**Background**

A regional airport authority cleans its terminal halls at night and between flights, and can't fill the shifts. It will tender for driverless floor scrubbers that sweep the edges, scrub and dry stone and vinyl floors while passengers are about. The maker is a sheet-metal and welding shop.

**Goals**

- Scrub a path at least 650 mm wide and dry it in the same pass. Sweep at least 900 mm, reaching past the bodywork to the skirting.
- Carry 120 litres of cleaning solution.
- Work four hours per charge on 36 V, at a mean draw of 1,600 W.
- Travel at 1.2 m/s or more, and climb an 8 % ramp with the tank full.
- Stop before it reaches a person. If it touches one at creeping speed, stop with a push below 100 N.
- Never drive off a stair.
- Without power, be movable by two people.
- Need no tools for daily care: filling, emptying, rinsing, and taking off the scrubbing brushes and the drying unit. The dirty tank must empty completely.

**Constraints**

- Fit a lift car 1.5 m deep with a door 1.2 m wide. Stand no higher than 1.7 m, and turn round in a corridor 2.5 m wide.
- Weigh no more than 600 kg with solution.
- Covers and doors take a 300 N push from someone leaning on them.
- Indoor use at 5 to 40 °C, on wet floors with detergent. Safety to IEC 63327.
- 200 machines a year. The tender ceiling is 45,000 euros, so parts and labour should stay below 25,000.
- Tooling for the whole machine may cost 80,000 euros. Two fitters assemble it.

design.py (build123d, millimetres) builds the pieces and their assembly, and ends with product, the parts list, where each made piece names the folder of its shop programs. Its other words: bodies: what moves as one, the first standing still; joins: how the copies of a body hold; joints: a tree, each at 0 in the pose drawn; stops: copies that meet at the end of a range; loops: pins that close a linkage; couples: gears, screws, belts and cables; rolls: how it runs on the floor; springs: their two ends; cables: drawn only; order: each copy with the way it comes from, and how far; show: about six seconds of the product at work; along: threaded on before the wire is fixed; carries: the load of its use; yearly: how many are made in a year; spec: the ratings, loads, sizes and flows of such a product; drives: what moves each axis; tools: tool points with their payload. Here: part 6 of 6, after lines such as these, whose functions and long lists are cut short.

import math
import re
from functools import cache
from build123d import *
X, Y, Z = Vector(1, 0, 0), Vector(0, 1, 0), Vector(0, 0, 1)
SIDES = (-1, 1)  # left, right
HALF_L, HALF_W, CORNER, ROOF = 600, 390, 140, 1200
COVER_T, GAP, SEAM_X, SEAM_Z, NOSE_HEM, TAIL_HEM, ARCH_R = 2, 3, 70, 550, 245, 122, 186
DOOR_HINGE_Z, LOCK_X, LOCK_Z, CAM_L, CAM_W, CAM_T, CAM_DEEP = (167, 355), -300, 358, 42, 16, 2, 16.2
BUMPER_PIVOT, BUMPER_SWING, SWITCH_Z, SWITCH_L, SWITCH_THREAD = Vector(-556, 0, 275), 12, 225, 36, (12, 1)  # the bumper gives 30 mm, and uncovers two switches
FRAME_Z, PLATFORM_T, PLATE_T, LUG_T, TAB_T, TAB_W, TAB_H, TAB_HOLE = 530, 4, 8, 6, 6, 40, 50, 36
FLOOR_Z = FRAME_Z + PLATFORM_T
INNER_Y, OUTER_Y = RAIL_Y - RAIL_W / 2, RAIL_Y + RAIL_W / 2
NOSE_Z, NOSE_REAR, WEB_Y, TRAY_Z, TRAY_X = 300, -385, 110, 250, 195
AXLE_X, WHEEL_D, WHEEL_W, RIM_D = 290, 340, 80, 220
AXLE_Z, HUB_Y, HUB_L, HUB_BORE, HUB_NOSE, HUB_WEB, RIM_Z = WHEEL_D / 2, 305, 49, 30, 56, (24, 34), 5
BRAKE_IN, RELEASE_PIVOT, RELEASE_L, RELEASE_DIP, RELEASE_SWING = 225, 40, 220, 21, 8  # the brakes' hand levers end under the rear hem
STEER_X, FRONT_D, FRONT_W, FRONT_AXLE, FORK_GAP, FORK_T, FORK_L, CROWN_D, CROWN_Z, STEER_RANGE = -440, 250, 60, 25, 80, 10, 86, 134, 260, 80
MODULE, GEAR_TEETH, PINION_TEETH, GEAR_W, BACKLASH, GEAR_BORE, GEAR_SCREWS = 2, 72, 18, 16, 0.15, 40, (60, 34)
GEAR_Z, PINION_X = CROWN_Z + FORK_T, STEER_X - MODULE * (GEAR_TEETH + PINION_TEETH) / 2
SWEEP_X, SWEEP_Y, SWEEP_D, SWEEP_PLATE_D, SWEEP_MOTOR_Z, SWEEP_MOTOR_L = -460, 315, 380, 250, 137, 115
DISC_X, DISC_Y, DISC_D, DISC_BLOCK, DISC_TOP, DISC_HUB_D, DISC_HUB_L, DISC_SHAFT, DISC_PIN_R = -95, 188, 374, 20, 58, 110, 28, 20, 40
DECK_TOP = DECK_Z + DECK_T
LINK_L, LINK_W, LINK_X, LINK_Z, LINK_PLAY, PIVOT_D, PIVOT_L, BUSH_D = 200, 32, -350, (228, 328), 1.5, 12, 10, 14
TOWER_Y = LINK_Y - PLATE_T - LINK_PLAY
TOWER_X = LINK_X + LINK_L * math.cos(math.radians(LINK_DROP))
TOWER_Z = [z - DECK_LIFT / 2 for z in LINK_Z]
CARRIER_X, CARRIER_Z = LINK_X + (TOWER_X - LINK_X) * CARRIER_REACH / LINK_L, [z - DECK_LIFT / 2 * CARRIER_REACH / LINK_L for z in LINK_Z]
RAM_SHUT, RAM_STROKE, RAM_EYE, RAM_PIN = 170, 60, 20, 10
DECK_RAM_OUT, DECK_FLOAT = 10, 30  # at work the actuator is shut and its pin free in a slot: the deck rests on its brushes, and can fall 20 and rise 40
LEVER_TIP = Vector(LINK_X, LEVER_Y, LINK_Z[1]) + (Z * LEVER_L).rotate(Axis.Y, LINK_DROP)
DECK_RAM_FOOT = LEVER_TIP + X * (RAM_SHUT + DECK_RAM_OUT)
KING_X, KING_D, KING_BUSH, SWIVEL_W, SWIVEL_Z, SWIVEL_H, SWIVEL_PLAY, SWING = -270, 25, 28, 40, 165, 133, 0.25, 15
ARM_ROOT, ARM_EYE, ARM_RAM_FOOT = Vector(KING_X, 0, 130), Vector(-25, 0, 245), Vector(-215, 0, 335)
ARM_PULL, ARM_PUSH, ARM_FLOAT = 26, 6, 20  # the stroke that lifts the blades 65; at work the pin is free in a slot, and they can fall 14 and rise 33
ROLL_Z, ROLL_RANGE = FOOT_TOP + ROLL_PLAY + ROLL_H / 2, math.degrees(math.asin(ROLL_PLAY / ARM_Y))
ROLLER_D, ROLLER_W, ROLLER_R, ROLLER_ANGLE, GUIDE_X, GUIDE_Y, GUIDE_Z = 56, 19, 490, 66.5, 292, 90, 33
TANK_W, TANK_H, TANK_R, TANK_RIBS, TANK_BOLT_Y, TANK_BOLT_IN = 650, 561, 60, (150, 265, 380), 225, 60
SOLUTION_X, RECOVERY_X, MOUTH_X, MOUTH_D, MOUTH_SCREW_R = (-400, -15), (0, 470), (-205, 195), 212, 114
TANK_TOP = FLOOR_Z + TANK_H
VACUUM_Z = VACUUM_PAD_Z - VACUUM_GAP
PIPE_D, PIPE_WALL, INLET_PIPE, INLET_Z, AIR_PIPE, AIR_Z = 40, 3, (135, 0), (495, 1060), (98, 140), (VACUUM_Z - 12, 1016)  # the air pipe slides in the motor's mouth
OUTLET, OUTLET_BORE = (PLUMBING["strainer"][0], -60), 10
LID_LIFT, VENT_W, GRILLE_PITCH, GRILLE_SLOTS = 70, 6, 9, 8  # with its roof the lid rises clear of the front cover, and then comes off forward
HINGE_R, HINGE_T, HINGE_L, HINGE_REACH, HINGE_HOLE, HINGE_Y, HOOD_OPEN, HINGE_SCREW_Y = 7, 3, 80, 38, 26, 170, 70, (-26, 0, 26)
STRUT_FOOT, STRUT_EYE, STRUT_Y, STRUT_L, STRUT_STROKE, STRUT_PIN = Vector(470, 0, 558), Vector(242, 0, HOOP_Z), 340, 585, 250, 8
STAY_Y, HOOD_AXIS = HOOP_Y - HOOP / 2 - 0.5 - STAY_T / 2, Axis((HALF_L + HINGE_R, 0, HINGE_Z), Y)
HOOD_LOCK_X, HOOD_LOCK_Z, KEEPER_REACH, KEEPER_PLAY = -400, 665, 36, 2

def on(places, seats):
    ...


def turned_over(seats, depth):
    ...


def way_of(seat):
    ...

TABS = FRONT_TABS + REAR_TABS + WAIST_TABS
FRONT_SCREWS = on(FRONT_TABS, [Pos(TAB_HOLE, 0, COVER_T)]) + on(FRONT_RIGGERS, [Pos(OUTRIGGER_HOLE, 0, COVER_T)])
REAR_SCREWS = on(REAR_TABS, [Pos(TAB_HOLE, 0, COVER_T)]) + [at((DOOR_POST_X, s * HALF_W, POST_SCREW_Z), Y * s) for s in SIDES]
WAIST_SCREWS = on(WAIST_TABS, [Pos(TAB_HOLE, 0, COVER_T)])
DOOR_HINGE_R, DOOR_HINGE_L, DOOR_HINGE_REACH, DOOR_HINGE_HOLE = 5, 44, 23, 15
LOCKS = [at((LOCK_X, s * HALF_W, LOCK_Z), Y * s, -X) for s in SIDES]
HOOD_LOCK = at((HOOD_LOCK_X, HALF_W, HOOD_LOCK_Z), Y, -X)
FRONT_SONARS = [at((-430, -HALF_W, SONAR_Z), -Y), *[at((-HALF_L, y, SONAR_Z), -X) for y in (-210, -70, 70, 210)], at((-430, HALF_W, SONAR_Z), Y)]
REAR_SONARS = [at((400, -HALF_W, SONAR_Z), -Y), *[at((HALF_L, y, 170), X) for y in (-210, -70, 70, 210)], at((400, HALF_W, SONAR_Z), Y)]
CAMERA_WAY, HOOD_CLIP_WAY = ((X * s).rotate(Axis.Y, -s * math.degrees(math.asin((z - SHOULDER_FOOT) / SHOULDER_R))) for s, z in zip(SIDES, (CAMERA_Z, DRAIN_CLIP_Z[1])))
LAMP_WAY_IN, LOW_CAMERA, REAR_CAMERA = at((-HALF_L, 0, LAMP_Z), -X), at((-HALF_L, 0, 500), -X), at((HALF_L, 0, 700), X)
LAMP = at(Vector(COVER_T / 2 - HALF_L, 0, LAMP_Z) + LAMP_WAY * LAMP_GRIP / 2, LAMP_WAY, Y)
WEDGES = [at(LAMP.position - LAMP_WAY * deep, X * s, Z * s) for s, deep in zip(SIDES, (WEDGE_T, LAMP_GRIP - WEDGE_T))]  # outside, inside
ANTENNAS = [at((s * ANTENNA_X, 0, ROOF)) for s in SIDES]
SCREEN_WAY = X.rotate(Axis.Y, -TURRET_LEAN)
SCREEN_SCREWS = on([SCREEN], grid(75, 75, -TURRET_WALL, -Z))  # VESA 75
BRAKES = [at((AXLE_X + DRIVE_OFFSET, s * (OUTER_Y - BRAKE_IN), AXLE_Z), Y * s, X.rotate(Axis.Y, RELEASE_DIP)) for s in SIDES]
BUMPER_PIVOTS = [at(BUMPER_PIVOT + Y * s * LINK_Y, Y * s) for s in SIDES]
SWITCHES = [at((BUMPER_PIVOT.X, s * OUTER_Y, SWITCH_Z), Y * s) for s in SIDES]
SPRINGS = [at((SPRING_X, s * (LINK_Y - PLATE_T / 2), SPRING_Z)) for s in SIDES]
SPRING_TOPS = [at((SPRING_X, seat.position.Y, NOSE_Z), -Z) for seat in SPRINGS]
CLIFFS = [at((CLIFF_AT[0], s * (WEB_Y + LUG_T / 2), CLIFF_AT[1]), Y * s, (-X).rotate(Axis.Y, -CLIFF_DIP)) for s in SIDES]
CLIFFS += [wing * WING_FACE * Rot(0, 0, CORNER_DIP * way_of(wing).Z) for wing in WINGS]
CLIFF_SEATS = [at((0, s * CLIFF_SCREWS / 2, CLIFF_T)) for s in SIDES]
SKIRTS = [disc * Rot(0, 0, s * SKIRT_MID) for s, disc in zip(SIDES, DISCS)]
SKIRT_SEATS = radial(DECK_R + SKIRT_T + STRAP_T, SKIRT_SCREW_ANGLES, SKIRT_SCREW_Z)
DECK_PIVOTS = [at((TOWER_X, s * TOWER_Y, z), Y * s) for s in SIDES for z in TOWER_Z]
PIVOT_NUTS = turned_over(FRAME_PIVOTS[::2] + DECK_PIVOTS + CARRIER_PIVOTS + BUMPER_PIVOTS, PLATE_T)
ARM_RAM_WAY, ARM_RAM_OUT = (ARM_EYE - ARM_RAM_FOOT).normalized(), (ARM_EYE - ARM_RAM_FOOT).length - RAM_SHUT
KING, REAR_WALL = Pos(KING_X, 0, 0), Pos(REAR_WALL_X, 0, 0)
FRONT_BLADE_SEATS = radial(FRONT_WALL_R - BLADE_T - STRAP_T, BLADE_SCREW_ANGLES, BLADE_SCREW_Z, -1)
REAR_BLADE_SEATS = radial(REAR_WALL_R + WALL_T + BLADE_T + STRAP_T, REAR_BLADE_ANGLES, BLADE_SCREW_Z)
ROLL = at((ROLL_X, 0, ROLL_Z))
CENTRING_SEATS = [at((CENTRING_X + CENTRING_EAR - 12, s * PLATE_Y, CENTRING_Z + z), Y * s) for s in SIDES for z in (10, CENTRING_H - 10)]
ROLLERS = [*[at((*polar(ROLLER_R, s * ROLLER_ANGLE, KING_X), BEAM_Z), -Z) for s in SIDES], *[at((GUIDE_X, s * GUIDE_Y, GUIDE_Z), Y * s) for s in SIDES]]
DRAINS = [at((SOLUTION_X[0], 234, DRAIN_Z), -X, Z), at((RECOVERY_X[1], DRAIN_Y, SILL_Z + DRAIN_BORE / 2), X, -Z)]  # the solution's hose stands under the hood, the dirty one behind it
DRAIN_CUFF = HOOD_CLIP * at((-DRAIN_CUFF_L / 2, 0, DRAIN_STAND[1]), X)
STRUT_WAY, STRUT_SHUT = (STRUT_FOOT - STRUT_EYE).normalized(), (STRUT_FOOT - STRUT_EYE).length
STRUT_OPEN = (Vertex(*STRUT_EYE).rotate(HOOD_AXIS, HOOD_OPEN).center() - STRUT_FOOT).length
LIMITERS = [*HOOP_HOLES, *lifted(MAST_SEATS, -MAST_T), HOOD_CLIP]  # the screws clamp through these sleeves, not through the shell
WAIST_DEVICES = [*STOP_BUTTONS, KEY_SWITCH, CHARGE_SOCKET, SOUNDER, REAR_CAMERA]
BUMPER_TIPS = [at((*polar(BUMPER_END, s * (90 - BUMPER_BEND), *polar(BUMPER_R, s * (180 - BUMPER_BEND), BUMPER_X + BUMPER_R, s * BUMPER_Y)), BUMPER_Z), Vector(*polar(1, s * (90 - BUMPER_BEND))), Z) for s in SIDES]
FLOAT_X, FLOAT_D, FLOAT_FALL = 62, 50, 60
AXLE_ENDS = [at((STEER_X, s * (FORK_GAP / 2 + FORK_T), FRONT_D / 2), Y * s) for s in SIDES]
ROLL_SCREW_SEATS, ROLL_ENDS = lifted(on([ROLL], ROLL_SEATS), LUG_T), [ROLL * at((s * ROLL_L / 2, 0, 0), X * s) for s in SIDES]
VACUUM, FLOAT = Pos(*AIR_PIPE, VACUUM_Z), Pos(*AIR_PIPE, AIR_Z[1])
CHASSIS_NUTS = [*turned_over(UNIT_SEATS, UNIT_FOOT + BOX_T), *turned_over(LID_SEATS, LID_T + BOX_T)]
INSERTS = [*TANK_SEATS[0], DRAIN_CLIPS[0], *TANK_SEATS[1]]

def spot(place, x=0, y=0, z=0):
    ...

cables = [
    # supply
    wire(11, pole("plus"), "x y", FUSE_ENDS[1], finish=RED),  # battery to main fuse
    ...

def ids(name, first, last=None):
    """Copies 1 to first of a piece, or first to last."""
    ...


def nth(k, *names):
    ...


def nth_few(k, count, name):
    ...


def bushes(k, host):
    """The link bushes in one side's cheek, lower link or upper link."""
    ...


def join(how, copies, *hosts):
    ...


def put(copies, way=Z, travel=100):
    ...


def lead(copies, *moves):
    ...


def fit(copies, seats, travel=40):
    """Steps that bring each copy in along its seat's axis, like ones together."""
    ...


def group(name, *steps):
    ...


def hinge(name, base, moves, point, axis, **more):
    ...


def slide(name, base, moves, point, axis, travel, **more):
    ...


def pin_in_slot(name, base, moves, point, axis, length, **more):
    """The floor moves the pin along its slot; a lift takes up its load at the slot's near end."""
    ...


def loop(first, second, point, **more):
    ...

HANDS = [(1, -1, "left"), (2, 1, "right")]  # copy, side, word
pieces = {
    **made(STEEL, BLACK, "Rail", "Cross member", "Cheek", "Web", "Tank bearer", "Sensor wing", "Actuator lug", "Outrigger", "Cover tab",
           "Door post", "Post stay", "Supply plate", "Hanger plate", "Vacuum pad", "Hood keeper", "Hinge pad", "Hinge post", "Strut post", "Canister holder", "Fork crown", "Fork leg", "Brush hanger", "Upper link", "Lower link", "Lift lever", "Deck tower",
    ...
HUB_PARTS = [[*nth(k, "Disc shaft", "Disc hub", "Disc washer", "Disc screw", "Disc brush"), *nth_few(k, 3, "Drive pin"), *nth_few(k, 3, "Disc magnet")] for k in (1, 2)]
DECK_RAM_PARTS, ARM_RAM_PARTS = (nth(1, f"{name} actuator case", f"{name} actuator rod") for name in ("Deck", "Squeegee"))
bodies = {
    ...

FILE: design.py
    "hood": [*nth(1, "Hood", "Hood hoop", "Roof plate", "Roof hub", "Mast", "Turret", "Turret gasket", "Touch screen", "Lidar post", "Lidar case", "Lidar window", "Lidar cap", "Cap screw", "Hood camera"),
             *ids("Hood spine", 2), *ids("Hood hinge hood leaf", 2), *ids("Hood hinge screw", 6), *ids("Antenna", 2), *ids("Panel nut", 11, 13), *ids("Mast screw", 4), *ids("Screen screw", 4),
             *ids("Post screw", 4), *ids("Lidar screw", 3), *ids("Hub screw", 2), *[c for k in (2, 4) for c in nth(k, "Strut pin", "Strut spacer", "Strut clip")],
             *ids("Hinge pad", 3, 4), *ids("Limiter", 11), *ids("Mast nut", 4), *nth(1, "Hood lock barrel", "Recovery hose holder", "Holder screw", "Holder nut", "Drain cuff"), "Drain plug-2"],
    "hood cam": nth(1, "Hood lock handle", "Hood lock cam"),
}
for k, s, hand in HANDS:
    bodies |= {
        f"{hand} wheel": nth(k, "Traction shaft", "Wheel hub", "Tyre", "Wheel washer", "Wheel nut", "Hub cap"),
        f"{hand} side brush": [*nth(k, "Side brush shaft", "Side brush hub", "Side brush plate", "Side bristles"), *nth(k + 1, "Shaft washer", "Shaft screw"), *nth_few(k, 3, "Side brush screw")],
        f"{hand} link": [*nth(k, "Lower link", "Pivot nut"), f"Link pivot-{2 * k - 1}", *bushes(k, "lower")],
        f"{hand} carrier": [*nth(k, "Hanger plate", "Brush hanger", "Side brush motor"), *nth_few(k, 2, "Hanger washer"), *nth_few(k, 2, "Hanger screw"), *nth_few(k + 1, 4, "Gearmotor screw"),
                            *nth_few(k + 4, 2, "Link pivot"), *nth_few(k + 3, 2, "Pivot nut")],
        f"{hand} disc": HUB_PARTS[k - 1],
        f"{hand} door": [*nth(k, "Door", "Lock barrel"), f"Panel nut-{8 + k}", *nth_few(k, 2, "Door hinge door leaf"), *nth_few(k, 4, "Door nut"), *nth_few(k, 4, "Door hinge screw")],
        f"{hand} cam": [f"Lock cam-{k}"], f"{hand} spring rod": [f"Gas spring rod-{k}"], f"{hand} spring tube": [f"Gas spring tube-{k}"], f"{hand} stay": [f"Hood stay-{k}"],
        f"{hand} brake lever": [f"Brake lever-{k}"]}

TAB_HOSTS = [*["Platform-1"] * 2, *["Nose plate-1"] * 2, *["Platform-1"] * 6, *["Battery tray-1"] * 2, *["Platform-1"] * 8]
PLATFORM_RUBBER = ["Hose grommet-1", *ids("Cable grommet", 2), *ids("Narrow edge trim", 2), "Wide edge trim-1"]
CHASSIS_RUBBER = nth(1, "Left cable seal", "Right cable seal", "Middle cable seal")
DRAIN_FITTINGS, DRAIN_HOSES = nth(1, "Drain fitting", "Drain tail"), nth(1, "Solution drain hose", "Recovery drain hose")
joins = [
    *join("weld", [*ids("Cross member", 3), "Platform-1"], *ids("Rail", 2)), *join("weld", nth(1, "Nose plate"), *ids("Cheek", 2), *ids("Web", 2)),
    *join("weld", ids("Web", 2), "Cross member-1"), *join("weld", ["Battery tray-1"], *ids("Side plate", 2)), *join("weld", ids("Actuator lug", 2), "Cross member-2"),
    *[[tab, host, "weld"] for tab, host in zip(ids("Cover tab", 20), TAB_HOSTS)],
    *join("weld", [*ids("Hinge post", 2), *ids("Strut post", 2), *ids("Tank bearer", 4), "Canister holder-1"], "Platform-1"), *join("weld", [*ids("Hinge post", 2), *ids("Hinge pad", 2)], "Cross member-4"),
    *join("weld", [*ids("Cross member", 3), *[c for name in ("Web", "Cheek", "Side plate", "Door post") for c in ids(name, 2)], *nth(1, "Vacuum pad", "Hood keeper")], "Platform-1"),
    *join("weld", ["Rail-2", "Side plate-2", "Platform-1"], "Supply plate-1"), ["Kingpin-1", "Nose plate-1", "weld"],
    *join("weld", ["Fork stem-1", *ids("Fork leg", 2)], "Fork crown-1"), *join("weld", [*ids("Upper link", 2), *ids("Lift lever", 2)], "Cross shaft-1"),
    *join("weld", ids("Deck rim", 2), "Deck-1"), *join("weld", ids("Swivel plate", 2), "Swivel block-1", "Swivel tie-1"), *join("weld", ids("Arm plate", 2), *ids("Arm tie", 2)),
    *join("weld", [*nth(1, "Front wall", "Rear wall"), *ids("Guide lug", 2)], "Squeegee beam-1"), *join("weld", ["Suction stub-1", *ids("Roll lug", 2)], "Arm foot-1"), *join("weld", ids("Bumper bracket", 2), "Bumper-1"),
    *join("weld", ids("Hood spine", 2), "Hood hoop-1", "Roof plate-1"), *join("weld", ids("Hinge pad", 3, 4), "Hood hoop-1"),
    *join("weld", [*ids("Tank insert", 5), "Drain fitting-1", "Outlet fitting-1"], "Solution tank-1"),  # spin welds
    *join("weld", [*ids("Tank insert", 6, 7), *ids("Tank foot", 2), *nth(1, "Drain tail", "Clean-out socket", "Inlet pipe", "Air pipe"), *ids("Upright stay", 2), *ids("Long stay", 2), "Cross stay-1"], "Recovery tank-1"),  # spin and hot-gas welds
    *join("press", ids("Bearing outer ring", 2), "Steering head-1"), ["Bearing inner ring-1", "Fork stem-1", "press"], *join("glue", nth(1, "Stem magnet", "Fork stem"), "Magnet holder-1"),
    ["Bore circlip-1", "Steering head-1", "snap"], ["Shaft circlip-1", "Fork stem-1", "snap"], *join("press", ids("Kingpin bush", 2), "Swivel block-1"), *join("press", ids("Root bush", 3, 4), "Roll block-1"),
    ["Level sensor-1", "Solution tank-1", "press"], ["Level sensor-2", "Recovery tank-1", "press"], ["Stub cuff-1", "Suction stub-1", "press"], ["Pipe cuff-1", "Inlet pipe-1", "press"],
    *join("press", PLATFORM_RUBBER, "Platform-1"), ["Float cage-1", "Air pipe-1", "clamp"], ["Exhaust filter-1", "Vacuum motor-1", "press"], ["Vacuum seal-1", "Vacuum motor-1", "glue"],
    ["Debris basket-1", "Lid ring-2", "rests"], ["Detergent canister-1", "Platform-1", "rests"], ["Cable grommet-3", "Supply plate-1", "press"],
    ["Drain plug-1", DRAIN_HOSES[0], "press"], ["Drain plug-2", "Drain cuff-1", "press"], ["Drain cuff-1", "Recovery hose holder-1", "clamp"],
    *join("press", [*ids("Standoff", 4), *ids("Chassis nut", 22), *CHASSIS_RUBBER], "Electronics chassis-1"), *join("press", ids("Mast nut", 4), "Mast-1"),
    *join("glue", nth(1, "Light band", "LED strip", "Hood seal"), "Front cover-1"), ["Turret gasket-1", "Turret-1", "glue"], *join("press", ["Hood camera-1", *ids("Limiter", 11)], "Hood-1"),
    *join("press", ids("Ultrasonic head", 6), "Front cover-1"), *join("press", ids("Ultrasonic head", 7, 12), "Rear cover-1"), *join("press", ids("Bumper plug", 2), "Bumper-1"),
    ["Electronics roof-1", "Electronics lid-1", "weld"], *join("glue", ids("Lid gasket", 2), "Electronics lid-1"), ["Charge cap-1", "Charge socket-1", "press"],
]
for k, s, hand in HANDS:
    joins += [
        *join("weld", nth(k, "Side plate", "Cheek"), f"Rail-{k}"), [f"Outrigger-{k}", f"Cheek-{k}", "weld"], *join("weld", nth(k, "Side plate", "Door post"), f"Post stay-{k}"),
        [*nth(k, "Sensor wing", "Cheek"), "weld"], [f"Sensor wing-{k + 2}", f"Side plate-{k}", "weld"],
        [*nth(k, "Tyre", "Wheel hub"), "glue"], [*nth(k, "Hub cap", "Wheel hub"), "press"], [*nth(k, "Root bush", "Swivel plate"), "press"],
        *join("press", bushes(k, "cheek"), f"Cheek-{k}"), *join("press", bushes(k, "lower"), f"Lower link-{k}"), *join("press", bushes(k, "upper"), f"Upper link-{k}"),
        *join("press", nth_few(k, 3, "Drive pin"), f"Disc hub-{k}"), *join("glue", nth_few(k, 3, "Disc magnet"), f"Disc hub-{k}"), *join("magnet", nth_few(k, 3, "Disc magnet"), f"Disc brush-{k}"),
        [DRAIN_FITTINGS[k - 1], DRAIN_HOSES[k - 1], "press"], [f"Hose clamp-{k}", DRAIN_HOSES[k - 1], "clamp"], *join("press", nth_few(k, 4, "Door nut"), f"Door-{k}")]

LOADED = {"deck float.slide": 0, "squeegee float.slide": 0}  # deck and squeegee hang on their actuators
joints = [
    hinge("steering", "frame", "fork", (STEER_X, 0, NOSE_Z), Z, range=[-STEER_RANGE, STEER_RANGE]),
    hinge("steering pinion", "frame", "pinion", (PINION_X, 0, NOSE_Z), Z),
    hinge("front wheel", "fork", "front wheel", (STEER_X, 0, FRONT_D / 2), -Y),
    hinge("bumper", "frame", "bumper", BUMPER_PIVOT, -Y, range=[0, BUMPER_SWING]),
    pin_in_slot("deck float", "frame", "deck actuator", DECK_RAM_FOOT, -X, DECK_FLOAT, after={"deck lift": -DECK_RAM_OUT}),
    slide("deck lift", "deck actuator", "deck rod", LEVER_TIP, -X, [-DECK_RAM_OUT, RAM_STROKE - DECK_RAM_OUT], after=LOADED, holds_by=DECK_RAM_PARTS),
    hinge("lift shaft", "frame", "lift shaft", (LINK_X, 0, LINK_Z[1]), -Y),
    hinge("deck level", "lift shaft", "deck", (TOWER_X, 0, TOWER_Z[1]), Y),
    hinge("squeegee swing", "frame", "swivel", (KING_X, 0, SWIVEL_Z + SWIVEL_H / 2), Z, range=[-SWING, SWING]),
    hinge("squeegee root", "swivel", "squeegee arm", ARM_ROOT, -Y),
    pin_in_slot("squeegee float", "squeegee arm", "eye pin", ARM_EYE, ARM_RAM_WAY, ARM_FLOAT, after={"squeegee lift": -ARM_PUSH}),
    hinge("squeegee roll", "squeegee arm", "squeegee", ROLL.position, X, range=[-ROLL_RANGE, ROLL_RANGE], after={"squeegee lift": 10, **LOADED}, holds_by="load"),
    hinge("squeegee actuator tilt", "swivel", "squeegee actuator", ARM_RAM_FOOT, Y),
    slide("squeegee lift", "squeegee actuator", "squeegee rod", ARM_EYE, -ARM_RAM_WAY, [-ARM_PUSH, ARM_PULL], after=LOADED, holds_by=ARM_RAM_PARTS),
    *[hinge(f"roller {k}", "squeegee", f"roller {k}", (seat * Pos(0, 0, ROLLER_W / 2)).position, way_of(seat)) for k, seat in enumerate(ROLLERS, 1)],
    slide("float", "frame", "float", (FLOAT * Pos(FLOAT_X, 0, -FLOAT_FALL - 20)).position, Z, [0, FLOAT_FALL], holds_by="load"),
    hinge("hood lock", "hood", "hood cam", HOOD_LOCK.position, -Y, range=[0, 90]),
    hinge("hood", "frame", "hood", HOOD_AXIS.position, Y, range=[0, HOOD_OPEN], after={"hood lock": 90}, holds_by="hand"),  # the gas springs hold it open
]
loops = [loop("deck rod", "lift shaft", LEVER_TIP), loop("squeegee rod", "eye pin", ARM_EYE)]
drives = [
    {"joint": "steering", "by": nth(1, "Steering motor", "Steering motor shaft"), "rated": 55, "peak": 110, "speed": 90},
    {"joint": "deck lift", "by": DECK_RAM_PARTS, "rated": 1500, "peak": 1500, "speed": 12},
    {"joint": "squeegee lift", "by": ARM_RAM_PARTS, "rated": 500, "peak": 500, "speed": 8}]

for k, s, hand in HANDS:
    joints += [
        hinge(f"{hand} wheel", "frame", f"{hand} wheel", (AXLE_X, s * OUTER_Y, AXLE_Z), -Y),
        hinge(f"{hand} brake release", "frame", f"{hand} brake lever", spot(BRAKES[k - 1], RELEASE_PIVOT), BRAKES[k - 1].y_axis.direction, range=[0, RELEASE_SWING],
              holds_by=nth(k, "Brake lever", "Traction brake")),
        hinge(f"{hand} carrier", "lift shaft", f"{hand} carrier", (CARRIER_X, s * TOWER_Y, CARRIER_Z[1]), Y),
        hinge(f"{hand} side brush", f"{hand} carrier", f"{hand} side brush", (SWEEP_X, s * SWEEP_Y, SWEEP_MOTOR_Z), Z * s),
        hinge(f"{hand} link", "frame", f"{hand} link", (LINK_X, s * OUTER_Y, LINK_Z[0]), -Y),
        hinge(f"{hand} disc", "deck", f"{hand} disc", (DISC_X, s * DISC_Y, DECK_TOP), Z * s),
        hinge(f"{hand} lock", f"{hand} door", f"{hand} cam", LOCKS[k - 1].position, -Y, range=[0, 90]),
        hinge(f"{hand} door", "frame", f"{hand} door", (SEAM_X, s * (HALF_W + DOOR_HINGE_R), sum(DOOR_HINGE_Z) / 2), Z * -s, range=[0, 110], after={f"{hand} lock": 90}),
        hinge(f"{hand} spring foot", "frame", f"{hand} spring rod", STRUT_FOOT + Y * s * STRUT_Y, Y),
        hinge(f"{hand} stay", "frame", f"{hand} stay", STRUT_FOOT + Y * s * STAY_Y, Y),
        slide(f"{hand} spring", f"{hand} spring rod", f"{hand} spring tube", STRUT_EYE + Y * s * STRUT_Y, -STRUT_WAY, [0, STRUT_OPEN - STRUT_SHUT])]
    loops += [loop(f"{hand} link", "deck", (TOWER_X, s * TOWER_Y, TOWER_Z[0])), loop(f"{hand} link", f"{hand} carrier", (CARRIER_X, s * TOWER_Y, CARRIER_Z[0])),
              loop(f"{hand} spring tube", "hood", STRUT_EYE + Y * s * STRUT_Y), loop(f"{hand} stay", "hood", STRUT_EYE + Y * s * STAY_Y, type="slot", along=list(-STRUT_WAY))]
    drives += [
        {"joint": f"{hand} wheel", "by": nth(k, "Traction gearbox", "Traction shaft"), "rated": 90, "peak": 180, "speed": 450, "brake": True},
        {"joint": f"{hand} disc", "by": nth(k, "Disc gearbox", "Disc shaft"), "rated": 24, "peak": 48, "speed": 1200},
        {"joint": f"{hand} side brush", "by": nth(k, "Side brush motor", "Side brush shaft"), "rated": 8, "peak": 16, "speed": 540}]


def both(steps):
    return [step for k, s, hand in HANDS for step in steps(k, Y * s, hand)]


def keyed_on(k, hub):
    return [put(hub, -Z, 50), put(f"Shaft washer-{k}", -Z, 30), put(f"Shaft screw-{k}", -Z, 30)]


def nutted(copies, seats, first_nut):
    return [*fit(copies, seats, 50), *fit(ids("Panel nut", first_nut, first_nut + len(seats) - 1), turned_over(seats, 0), 35)]


def mouth_steps(k):
    return [put(DRAIN_FITTINGS[k - 1], way_of(DRAINS[k - 1]), 30), put(nth(k, "Level sensor", "Ring gasket"), Z, 40), put(f"Lid ring-{k}", Z, 30), put(nth_few(k, 6, "Ring screw"), Z, 30)]


def drain_steps(k, travel):
    way = way_of(DRAINS[k - 1])
    return [group(f"drain {k}", DRAIN_HOSES[k - 1], put(f"Hose clamp-{k}", -way, 30)), put(f"@drain {k}", way, travel)]


order = [
    {"put": ["Cross member-2"]}, *both(lambda k, out, hand: [put(f"Rail-{k}", out)]), put(["Cross member-1", "Cross member-3"]), put(ids("Actuator lug", 2), -Z),
    *both(lambda k, out, hand: [put(nth(k, "Side plate", "Cheek"), out), put([*nth(k, "Outrigger", "Post stay", "Sensor wing"), f"Sensor wing-{k + 2}"], out)]),
    put(ids("Web", 2), -Z, 260), put("Nose plate-1", -X, 400), put("Battery tray-1", X, 450), put("Platform-1"),
    *both(lambda k, out, hand: [put(f"Door post-{k}", out)]), put("Supply plate-1", Y, 50), put("Vacuum pad-1", -Z), lead("Kingpin-1", -Z * 160),
    *fit(ids("Cover tab", 20), TABS), put([*ids("Hinge post", 2), *ids("Strut post", 2), *ids("Tank bearer", 4), *nth(1, "Canister holder", "Hood keeper")], Z, 300),
    put("Cross member-4"), put(ids("Hinge pad", 2), X), put(PLATFORM_RUBBER, Z, 30), put("Cable grommet-3", Y, 30),

    *both(lambda k, out, hand: [put(bushes(k, "cheek"), -out, 20)]),
    group("lift shaft", "Cross shaft-1", put(ids("Lift lever", 2), Y, 260), *both(lambda k, out, hand: [put(f"Upper link-{k}", out, 30)]),
          *both(lambda k, out, hand: [put(bushes(k, "upper"), -out, 20)])),
    lead("@lift shaft", Z * 4, X * 141, -Z * 500),
    *both(lambda k, out, hand: [group(f"{hand} link", f"Lower link-{k}", put(bushes(k, "lower"), -out, 20)), put(f"@{hand} link", -Z, 200), put(nth_few(k, 2, "Link pivot"), out, 40),
                                put(f"Pivot nut-{k}", -out, 20)]),
    lead(DECK_RAM_PARTS, -Z * 40, X * 150 - Z * 400), put(ids("Swivel spacer", 3, 4), -Z, 40), put(["Actuator pin-1", "Swivel pin-2"], -Y, 70), put(ids("Actuator clip", 2), -X, 20),

    group("steering motor", {"put": nth(1, "Steering motor", "Steering motor shaft")}, *keyed_on(1, "Steering pinion-1")),
    lead("@steering motor", Z * 50, -X * 200), put(ids("Gearmotor screw", 4), -Z, 30),
    group("fork", "Fork crown-1", put("Fork stem-1"), put(ids("Fork leg", 2), -Z), put("Steering gear-1", Z, 140), put(ids("Gear screw", 4), -Z, 40), put("Magnet holder-1", Z, 20), put("Stem magnet-1", Z, 20)),
    group("steering", "Steering head-1", put(nth(2, "Bearing outer ring", "Bearing inner ring"), -Z, 110), put(["Bearing spacer-1", "Inner spacer-1"], -Z, 90), put(nth(1, "Bearing outer ring", "Bearing inner ring"), -Z, 40),
          put("Bore circlip-1", -Z, 20), put("@fork", -Z, 120), put("Shaft circlip-1", Z, 30), put("Angle sensor-1", Z, 30), put(ids("Sensor screw", 3), Z, 30)),
    put("@steering", -Z, 350), lead(["Head screw-1", "Head screw-4"], Z * 80, X * 1100), lead("Head screw-2", Z * 80, Y * 500), lead("Head screw-3", Z * 80, -Y * 500),
    put("Gear guard-1", -Z, 250), put(ids("Guard screw", 2), -Z, 60),
    group("front wheel", {"put": nth(1, "Front wheel", "Front tyre")}, put("Front axle-1", Y)), put("@front wheel", -Z, 250), *fit(ids("Axle screw", 2), AXLE_ENDS),
    put(ids("Laser scanner", 2), -X, 100), put(ids("Scanner screw", 4), -Z, 30), *fit(ids("Floor sensor", 6), CLIFFS, 20), *fit(ids("Floor sensor screw", 12), on(CLIFFS, CLIFF_SEATS), 25),
    group("low scanner", "Scanner hanger-1", put("Laser scanner-3", -Z, 30), put(ids("Low scanner screw", 2), Z, 20)), put("@low scanner", -X, 100), put(ids("Scanner hanger screw", 2), -Z, 30),
    group("bumper", "Bumper-1", put(ids("Bumper bracket", 2), X), *fit(ids("Bumper plug", 2), BUMPER_TIPS), put(ids("Bumper spring", 2), Z, 30)), put(ids("Spring screw", 2), -Z, 30), put("@bumper", -Z, 300),
    *fit(ids("Link pivot", 13, 14), BUMPER_PIVOTS), *fit(ids("Pivot nut", 11, 12), PIVOT_NUTS[10:], 20), *fit(ids("Bumper switch", 2), SWITCHES), *fit(ids("Switch nut", 2), SWITCHES),

    group("swivel", "Swivel block-1", *both(lambda k, out, hand: [put(f"Swivel plate-{k}", out, 30)]), put("Swivel tie-1", X, 60), put("Kingpin bush-1", -Z, 90), put("Kingpin bush-2", Z, 80),
          *both(lambda k, out, hand: [put(f"Root bush-{k}", out, 20)])),
    put("@swivel", -Z, 300), put("Kingpin washer-1", -Z, 80), put("Kingpin screw-1", -Z, 80),
    group("roll block", "Roll block-1", *fit(ids("Root bush", 3, 4), ROLL_ENDS, 20)),
    group("foot", "Arm foot-1", put([*ids("Roll lug", 2), "Suction stub-1"], Z, 30), put("@roll block", Z, 50), put("Root pin-2", -X, 90), put("Root clip-2", Z, 20)),
    group("arm", "Arm plate-1", put(ids("Arm tie", 2), Y), put("Arm plate-2", Y), put("@foot", -Z, 60), *fit(ids("Roll washer", 4), ROLL_SCREW_SEATS, 20), *fit(ids("Roll screw", 4), ROLL_SCREW_SEATS, 25)),
    put("@arm", -Z, 250), put("Root pin-1", -Y, 90), put("Root clip-1", -X, 20),
    lead(ARM_RAM_PARTS, ARM_RAM_WAY * 30, Z * 75, -Y * 500), put(ids("Swivel spacer", 2), Z, 40), put(ids("Arm spacer", 2), Z, 40),
    put(["Swivel pin-1", "Eye pin-1"], -Y, 90), put(ids("Actuator clip", 3, 4), -X, 20),

    put(nth(1, "Strainer", "Solution pump", "Water valve", "Dosing pump"), -Z, 400), put(ids("Plumbing screw", 8), Z, 30),
    put(["Main fuse-1", "Isolator-1"], Y, 80), put(ids("Supply screw", 4), -Y, 30),
    group("solution tank", "Solution tank-1", *fit(ids("Tank insert", 5), INSERTS[:5]), put("Outlet fitting-1", -Z, 30), *mouth_steps(1), put("Solution lid-1", Z, 40),
          put("Solution hose holder-1", -X, 30), put("Tank screw-5", -X, 90), *drain_steps(1, 60), put("Drain plug-1", Z, 40)),
    group("recovery tank", "Recovery tank-1", put([*ids("Tank insert", 6, 7), *ids("Tank foot", 2)], -Z, 50), put("Clean-out socket-1", X, 30), put("Air pipe-1", -Z, 520),
          lead(nth(1, "Float cage", "Float ball"), Z * 26, (MOUTH_X[1] - AIR_PIPE[0] - FLOAT_X / 2, -AIR_PIPE[1], 0), Z * 200), put("Inlet pipe-1", -Z, 560),
          put(ids("Upright stay", 2), Z, 580), put(ids("Long stay", 2), X, 490), put("Cross stay-1", Y, 670), *mouth_steps(2), put("Debris basket-1", Z, 150), put("Recovery lid-1", Z, 40)),
    put("@solution tank", Z, 300), put("@recovery tank", Z, 300), put("Pipe cuff-1", -Z, 40),
    lead(ids("Tank screw", 2), -Z * 30, X * 60, -Z * 500), put([*ids("Tank screw", 3, 4), *ids("Tank screw", 6, 7)], -Z, 500), lead(ids("Tank screw", 8, 9), -Z * 80, X * 300),
    group("vacuum motor", "Vacuum motor-1", put(["Vacuum seal-1", *ids("Vacuum mount", 4)], Z, 30), put("Exhaust filter-1", -X, 40)),
    put("@vacuum motor", -Z, 450), put(ids("Vacuum screw", 2), -Z, 520), lead(ids("Vacuum screw", 3, 4), -Z * 100, X * 700),
    group("centring", "Centring plate-1", put("Centring vee-1", -X, 20), put(ids("Vee screw", 4), -X, 30)), put("@centring", X, 520), *fit(ids("Centring screw", 4), CENTRING_SEATS, 30),
    put("Battery-1", X, 450), put(ids("Battery screw", 4), -Z, 30),
    *both(lambda k, out, hand: [lead(nth(k, "Traction gearbox", "Traction motor", "Traction brake", "Brake lever", "Traction encoder", "Traction shaft"), -out * 10, -Z * 300),
                                put(nth_few(k, 4, "Drive bolt"), out, 40)]),

    group("deck", "Deck-1", put(ids("Deck rim", 2), -Z, 40), put(["Tee nozzle-1", "Elbow nozzle-1"], Z, 30), put(ids("Deck tower", 2), Z, 30), put(ids("Tower screw", 4), Z, 40),
          put([*ids("Tower nut", 4), *ids("Nozzle nut", 2)], -Z, 30),
          *both(lambda k, out, hand: [put(nth(k, "Disc gearbox", "Disc motor", "Disc shaft"), Z, 300), put(f"Deck skirt-{k}", -Z), put(f"Skirt strap-{k}", -Z)]),
          put(ids("Disc motor screw", 8), -Z, 40), *fit(ids("Skirt screw", 8), on(SKIRTS, SKIRT_SEATS), 20),
          put(ids("Disc hub", 2), -Z, 90), put([*ids("Drive pin", 6), *ids("Disc magnet", 6), *ids("Disc washer", 2)], -Z, 60), put(ids("Disc screw", 2), -Z, 60)),
    put("@deck", -Z, 350), *fit(ids("Link pivot", 5, 8), DECK_PIVOTS), *both(lambda k, out, hand: [lead(nth_few(k + 1, 2, "Pivot nut"), -out * 10, -X * 155, -Z * 400)]),
    *both(lambda k, out, hand: [group(f"{hand} sweeper", f"Brush hanger-{k}", put(nth(k, "Side brush motor", "Side brush shaft"), Z, 200), put(nth_few(k + 1, 4, "Gearmotor screw"), -Z, 30),
                                      *keyed_on(k + 1, f"Side brush hub-{k}"), put(f"Hanger plate-{k}"), put(nth_few(k, 2, "Hanger washer"), -out, 20), put(nth_few(k, 2, "Hanger screw"), -out, 30)),
                                put(f"@{hand} sweeper", -Z, 300), put(nth_few(k + 4, 2, "Link pivot"), out, 40), put(nth_few(k + 3, 2, "Pivot nut"), -out, 20)]),

    group("electronics lid", "Electronics lid-1", put("Electronics roof-1", Z, 30), *both(lambda k, out, hand: [put(f"Lid gasket-{k}", -out, 20)]),
          put("Box fan-1", X, 40), *both(lambda k, out, hand: [put(nth_few(k, 2, "Fan nut"), out, 20)]), put(ids("Fan screw", 4), -X, 20)),
    group("electronics", "Electronics chassis-1", put(ids("Standoff", 4), X, 30), *fit(ids("Chassis nut", 22), CHASSIS_NUTS, 15), put(CHASSIS_RUBBER, Z, 15),
          put(ids("Rubber mount", 4), -Z, 30), put(ids("Mount nut", 4), Z, 15),
          put("Computer-1", Y, 250), put(nth(1, "Traction controller", "Brush controller", "Vacuum controller", "Fuse block", "Contactor", "Converter 24 V", "Converter 12 V"), -X, 150),
          lead("Safety relay-1", -X * 60, Z * 15, -X * 110), put(ids("Unit screw", 18), -X, 200), lead("Controller board-1", -X * 5, -Y * 250), put(ids("Board screw", 4), -X, 20),
          lead("@electronics lid", Z * LID_LIFT, -X * 170), put(ids("Lid screw", 4), -X, 20)),
    put("@electronics", -X, 250), put(ids("Mount screw", 4), -Z, 30), put("Detergent canister-1", Z, 120),

    group("hood frame", "Hood hoop-1", put(ids("Hinge pad", 3, 4), X), put(ids("Hood spine", 2)), put("Roof plate-1"), put("Roof hub-1", -Z, 40), put(ids("Hub screw", 2), -Z, 40)), put("@hood frame", Z, 450),
    *both(lambda k, out, hand: [lead(f"Hood stay-{k}", -out * 8, Z * 600), put(nth(k, "Gas spring tube", "Gas spring rod"), Z, 600), put(nth_few(k, 2, "Strut spacer"), -X, 40), put(nth_few(k, 2, "Strut pin"), out, 60),
                                put(nth_few(k, 2, "Strut clip"), -X, 20)]),
    group("front cover", "Front cover-1", put("Light band-1", -X, 550), put(["LED strip-1", "Hood seal-1"], X, 750), *fit(ids("Lamp wedge", 2), WEDGES, 20),
          *nutted(["Blue lamp-1", "Camera-1"], [LAMP, LOW_CAMERA], 1)),
    group("waist cover", "Waist cover-1", *nutted([*ids("Stop button", 2), *nth(1, "Key switch", "Charge socket", "Speaker"), "Camera-2"], WAIST_DEVICES, 3),
          put([*ids("Stop contacts", 2), "Key contacts-1"], -X, 40), put("Charge cap-1", X, 20)),
    put("@front cover", -X, 750), put("Rear cover-1", X, 600), put("@waist cover", X, 600), *fit(ids("Cover screw", 24), FRONT_SCREWS + REAR_SCREWS + WAIST_SCREWS, 20),
    *fit(ids("Ultrasonic head", 12), FRONT_SONARS + REAR_SONARS), *drain_steps(2, 200), put("Clean-out neck-1", X, 160), put("Clean-out cap-1", X, 30),
    *both(lambda k, out, hand: [
        group(f"{hand} door", f"Door-{k}", put(nth_few(k, 4, "Door nut"), -out, 20), put(f"Lock barrel-{k}", out, 30), put(f"Panel nut-{8 + k}", -out, 30), put(f"Lock cam-{k}", -out, 40),
              *[put(nth(h, "Door hinge post leaf", "Door hinge door leaf"), out, 30) for h in (2 * k - 1, 2 * k)], put(nth_few(k, 4, "Door hinge screw"), out, 20)),
        lead(f"@{hand} door", -Z * 25, out * 100), put(nth_few(k, 4, "Door post screw"), out, 20)]),

    group("hood", "Hood-1", put("Hood camera-1", CAMERA_WAY, 50), *fit(ids("Limiter", 11), LIMITERS, 20), *nutted([*ids("Antenna", 2), "Hood lock barrel-1"], [*ANTENNAS, HOOD_LOCK], 11),
          put("Hood lock handle-1", Y, 40), put("Hood lock cam-1", -Y, 20), put("Recovery hose holder-1", HOOD_CLIP_WAY, 30), put("Holder screw-1", HOOD_CLIP_WAY, 60), put("Holder nut-1", -HOOD_CLIP_WAY, 20)),
    lead("@hood", (CAM_L - KEEPER_REACH + LUG_T / 2 + 0.3, 0, KEEPER_PLAY - 0.1), Z * 650),
    *[put(nth(k, "Hood hinge beam leaf", "Hood hinge hood leaf"), X, 30) for k in (1, 2)], put([*ids("Beam screw", 6), *ids("Hood hinge screw", 6)], X, 30),
    put("Drain cuff-1", way_of(DRAIN_CUFF), 90), put("Drain plug-2", way_of(DRAIN_CUFF), 40),
    group("mast", "Mast-1", put(ids("Mast nut", 4), -Z, 20)), put("@mast"), put(ids("Mast screw", 4), Z, 30),
    group("turret", "Turret-1", put("Turret gasket-1", -Z, 20), put("Touch screen-1", SCREEN_WAY, 40), *fit(ids("Screen screw", 4), SCREEN_SCREWS, 20)), put("@turret", Z, 200),
    group("lidar", "Lidar post-1", put(["Lidar case-1", "Lidar window-1"], Z, 30), put(ids("Lidar screw", 3), -Z, 100)), put("@lidar"), put(ids("Post screw", 4), Z, 30),
    put("Lidar cap-1", Z, 30), put("Cap screw-1", Z, 40),

    *both(lambda k, out, hand: [group(f"{hand} wheel", f"Wheel hub-{k}", put(f"Tyre-{k}", out)), put(f"@{hand} wheel", out, 120), *[put(copy, out, 60) for copy in nth(k, "Wheel washer", "Wheel nut", "Hub cap")],
                                put(nth(k, "Side brush plate", "Side bristles"), -Z, 120)]), put(ids("Side brush screw", 6), -Z, 100), put(ids("Disc brush", 2), -Z, 80),
    group("squeegee", "Squeegee beam-1", put(nth(1, "Front wall", "Rear wall"), -Z, 50), put(ids("Guide lug", 2), -Z, 30), put(["Front blade-1", "Rear blade-1"], -Z, 60),
          put(["Front strap-1", "Rear strap-1"], -Z, 60), *fit(ids("Blade screw", 18), on([KING], FRONT_BLADE_SEATS) + on([REAR_WALL], REAR_BLADE_SEATS), 20)),
    put("@squeegee", -Z, 120), lead(ids("Star knob", 2), Z * 17, X * 600), put("Stub cuff-1", Z, 35), *fit(ids("Roller", 4), ROLLERS), *fit(ids("Roller screw", 4), ROLLERS),
]


product = {
    "name": "Driverless floor scrubber-dryer",
    "yearly": 200,
    "pieces": pieces, "bodies": bodies, "joins": joins, "joints": joints, "loops": loops, "drives": drives, "cables": cables, "order": order,
    "couples": [{"follows": "steering pinion", "drive": "steering", "ratio": -GEAR_TEETH / PINION_TEETH, "between": ["Steering pinion-1", "Steering gear-1"]}],
    "stops": [{"joint": "hood", "at": 0, "between": ["Hood-1", "Hood seal-1"]}, {"joint": "hood", "at": HOOD_OPEN, "between": ["Hood stay-1", "Strut pin-2"]},
              *[{"joint": "squeegee swing", "at": s * SWING, "between": [f"Swivel plate-{k}", "Nose plate-1"]} for k, s, hand in HANDS],
              *[{"joint": "bumper", "at": end, "between": ["Bumper bracket-1", "Nose plate-1"]} for end in (0, BUMPER_SWING)],
              *[{"joint": "deck float.slide", "at": end, "between": ["Swivel pin-2", "Actuator lug-1"]} for end in (0, DECK_FLOAT)],
              *[{"joint": "squeegee float.slide", "at": end, "between": ["Eye pin-1", "Arm plate-1"]} for end in (0, ARM_FLOAT)],
              *[{"joint": "squeegee roll", "at": s * ROLL_RANGE, "between": ["Arm foot-1", "Roll block-1"]} for s in SIDES]],
    "springs": [{"copy": f"Bumper spring-{k}", "from": ["bumper", list(SPRINGS[k - 1].position)], "to": ["frame", list(SPRING_TOPS[k - 1].position)]} for k in (1, 2)],
    "rolls": {"along": list(-X), "wheels": [["left wheel", "Tyre-1"], ["right wheel", "Tyre-2"], ["front wheel", "Front tyre-1"]]},
    "tools": [{"on": "Solution tank-1", "at": [sum(SOLUTION_X) / 2, 0, FLOOR_Z + TANK_H / 2], "payload_kg": 120}],
    "carries": [{"on": ["Platform-1"], "newtons": 2400}],  # both tanks full
    "show": [
        {"move": {"deck lift": RAM_STROKE - DECK_RAM_OUT, "squeegee lift": ARM_PULL, **LOADED}, "seconds": 1},
        {"move": {"steering": 45}, "seconds": 0.7},
        {"move": {"steering": 0, "deck lift": 0, "squeegee lift": 0, **LOADED}, "seconds": 1},
        {"move": {"roll": 900, "left disc": 1440, "right disc": 1440, "left side brush": 900, "right side brush": 900, "squeegee swing": 10}, "seconds": 2.5, "steady": True},
        {"move": {"hood lock": 90, "squeegee swing": 0}, "seconds": 0.3}, {"move": {"hood": HOOD_OPEN}, "seconds": 1.2}, {"move": {"hood": 0}, "seconds": 1},
        {"move": {"hood lock": 0}, "seconds": 0.3}],
    "spec": {"grams": 380000, "volts": 36, "watts": 1600, "run_hours": 4, "flows": [
        {"of": "water", "bar": 0.06, "in": [MOUTH_X[0], 0, TANK_TOP - 40], "out": [*OUTLET, FLOOR_Z - 22], "bore": OUTLET_BORE - 1},  # on from there in hoses
        {"of": "air", "bar": 0.18, "in": [*INLET_PIPE, INLET_Z[0] + 3], "out": [*AIR_PIPE, VACUUM_Z - 20], "open": {"float": 0}, "shut": {"float": FLOAT_FALL}, "bore": 6}]},  # one of the basket's holes; the pipes have 34
}
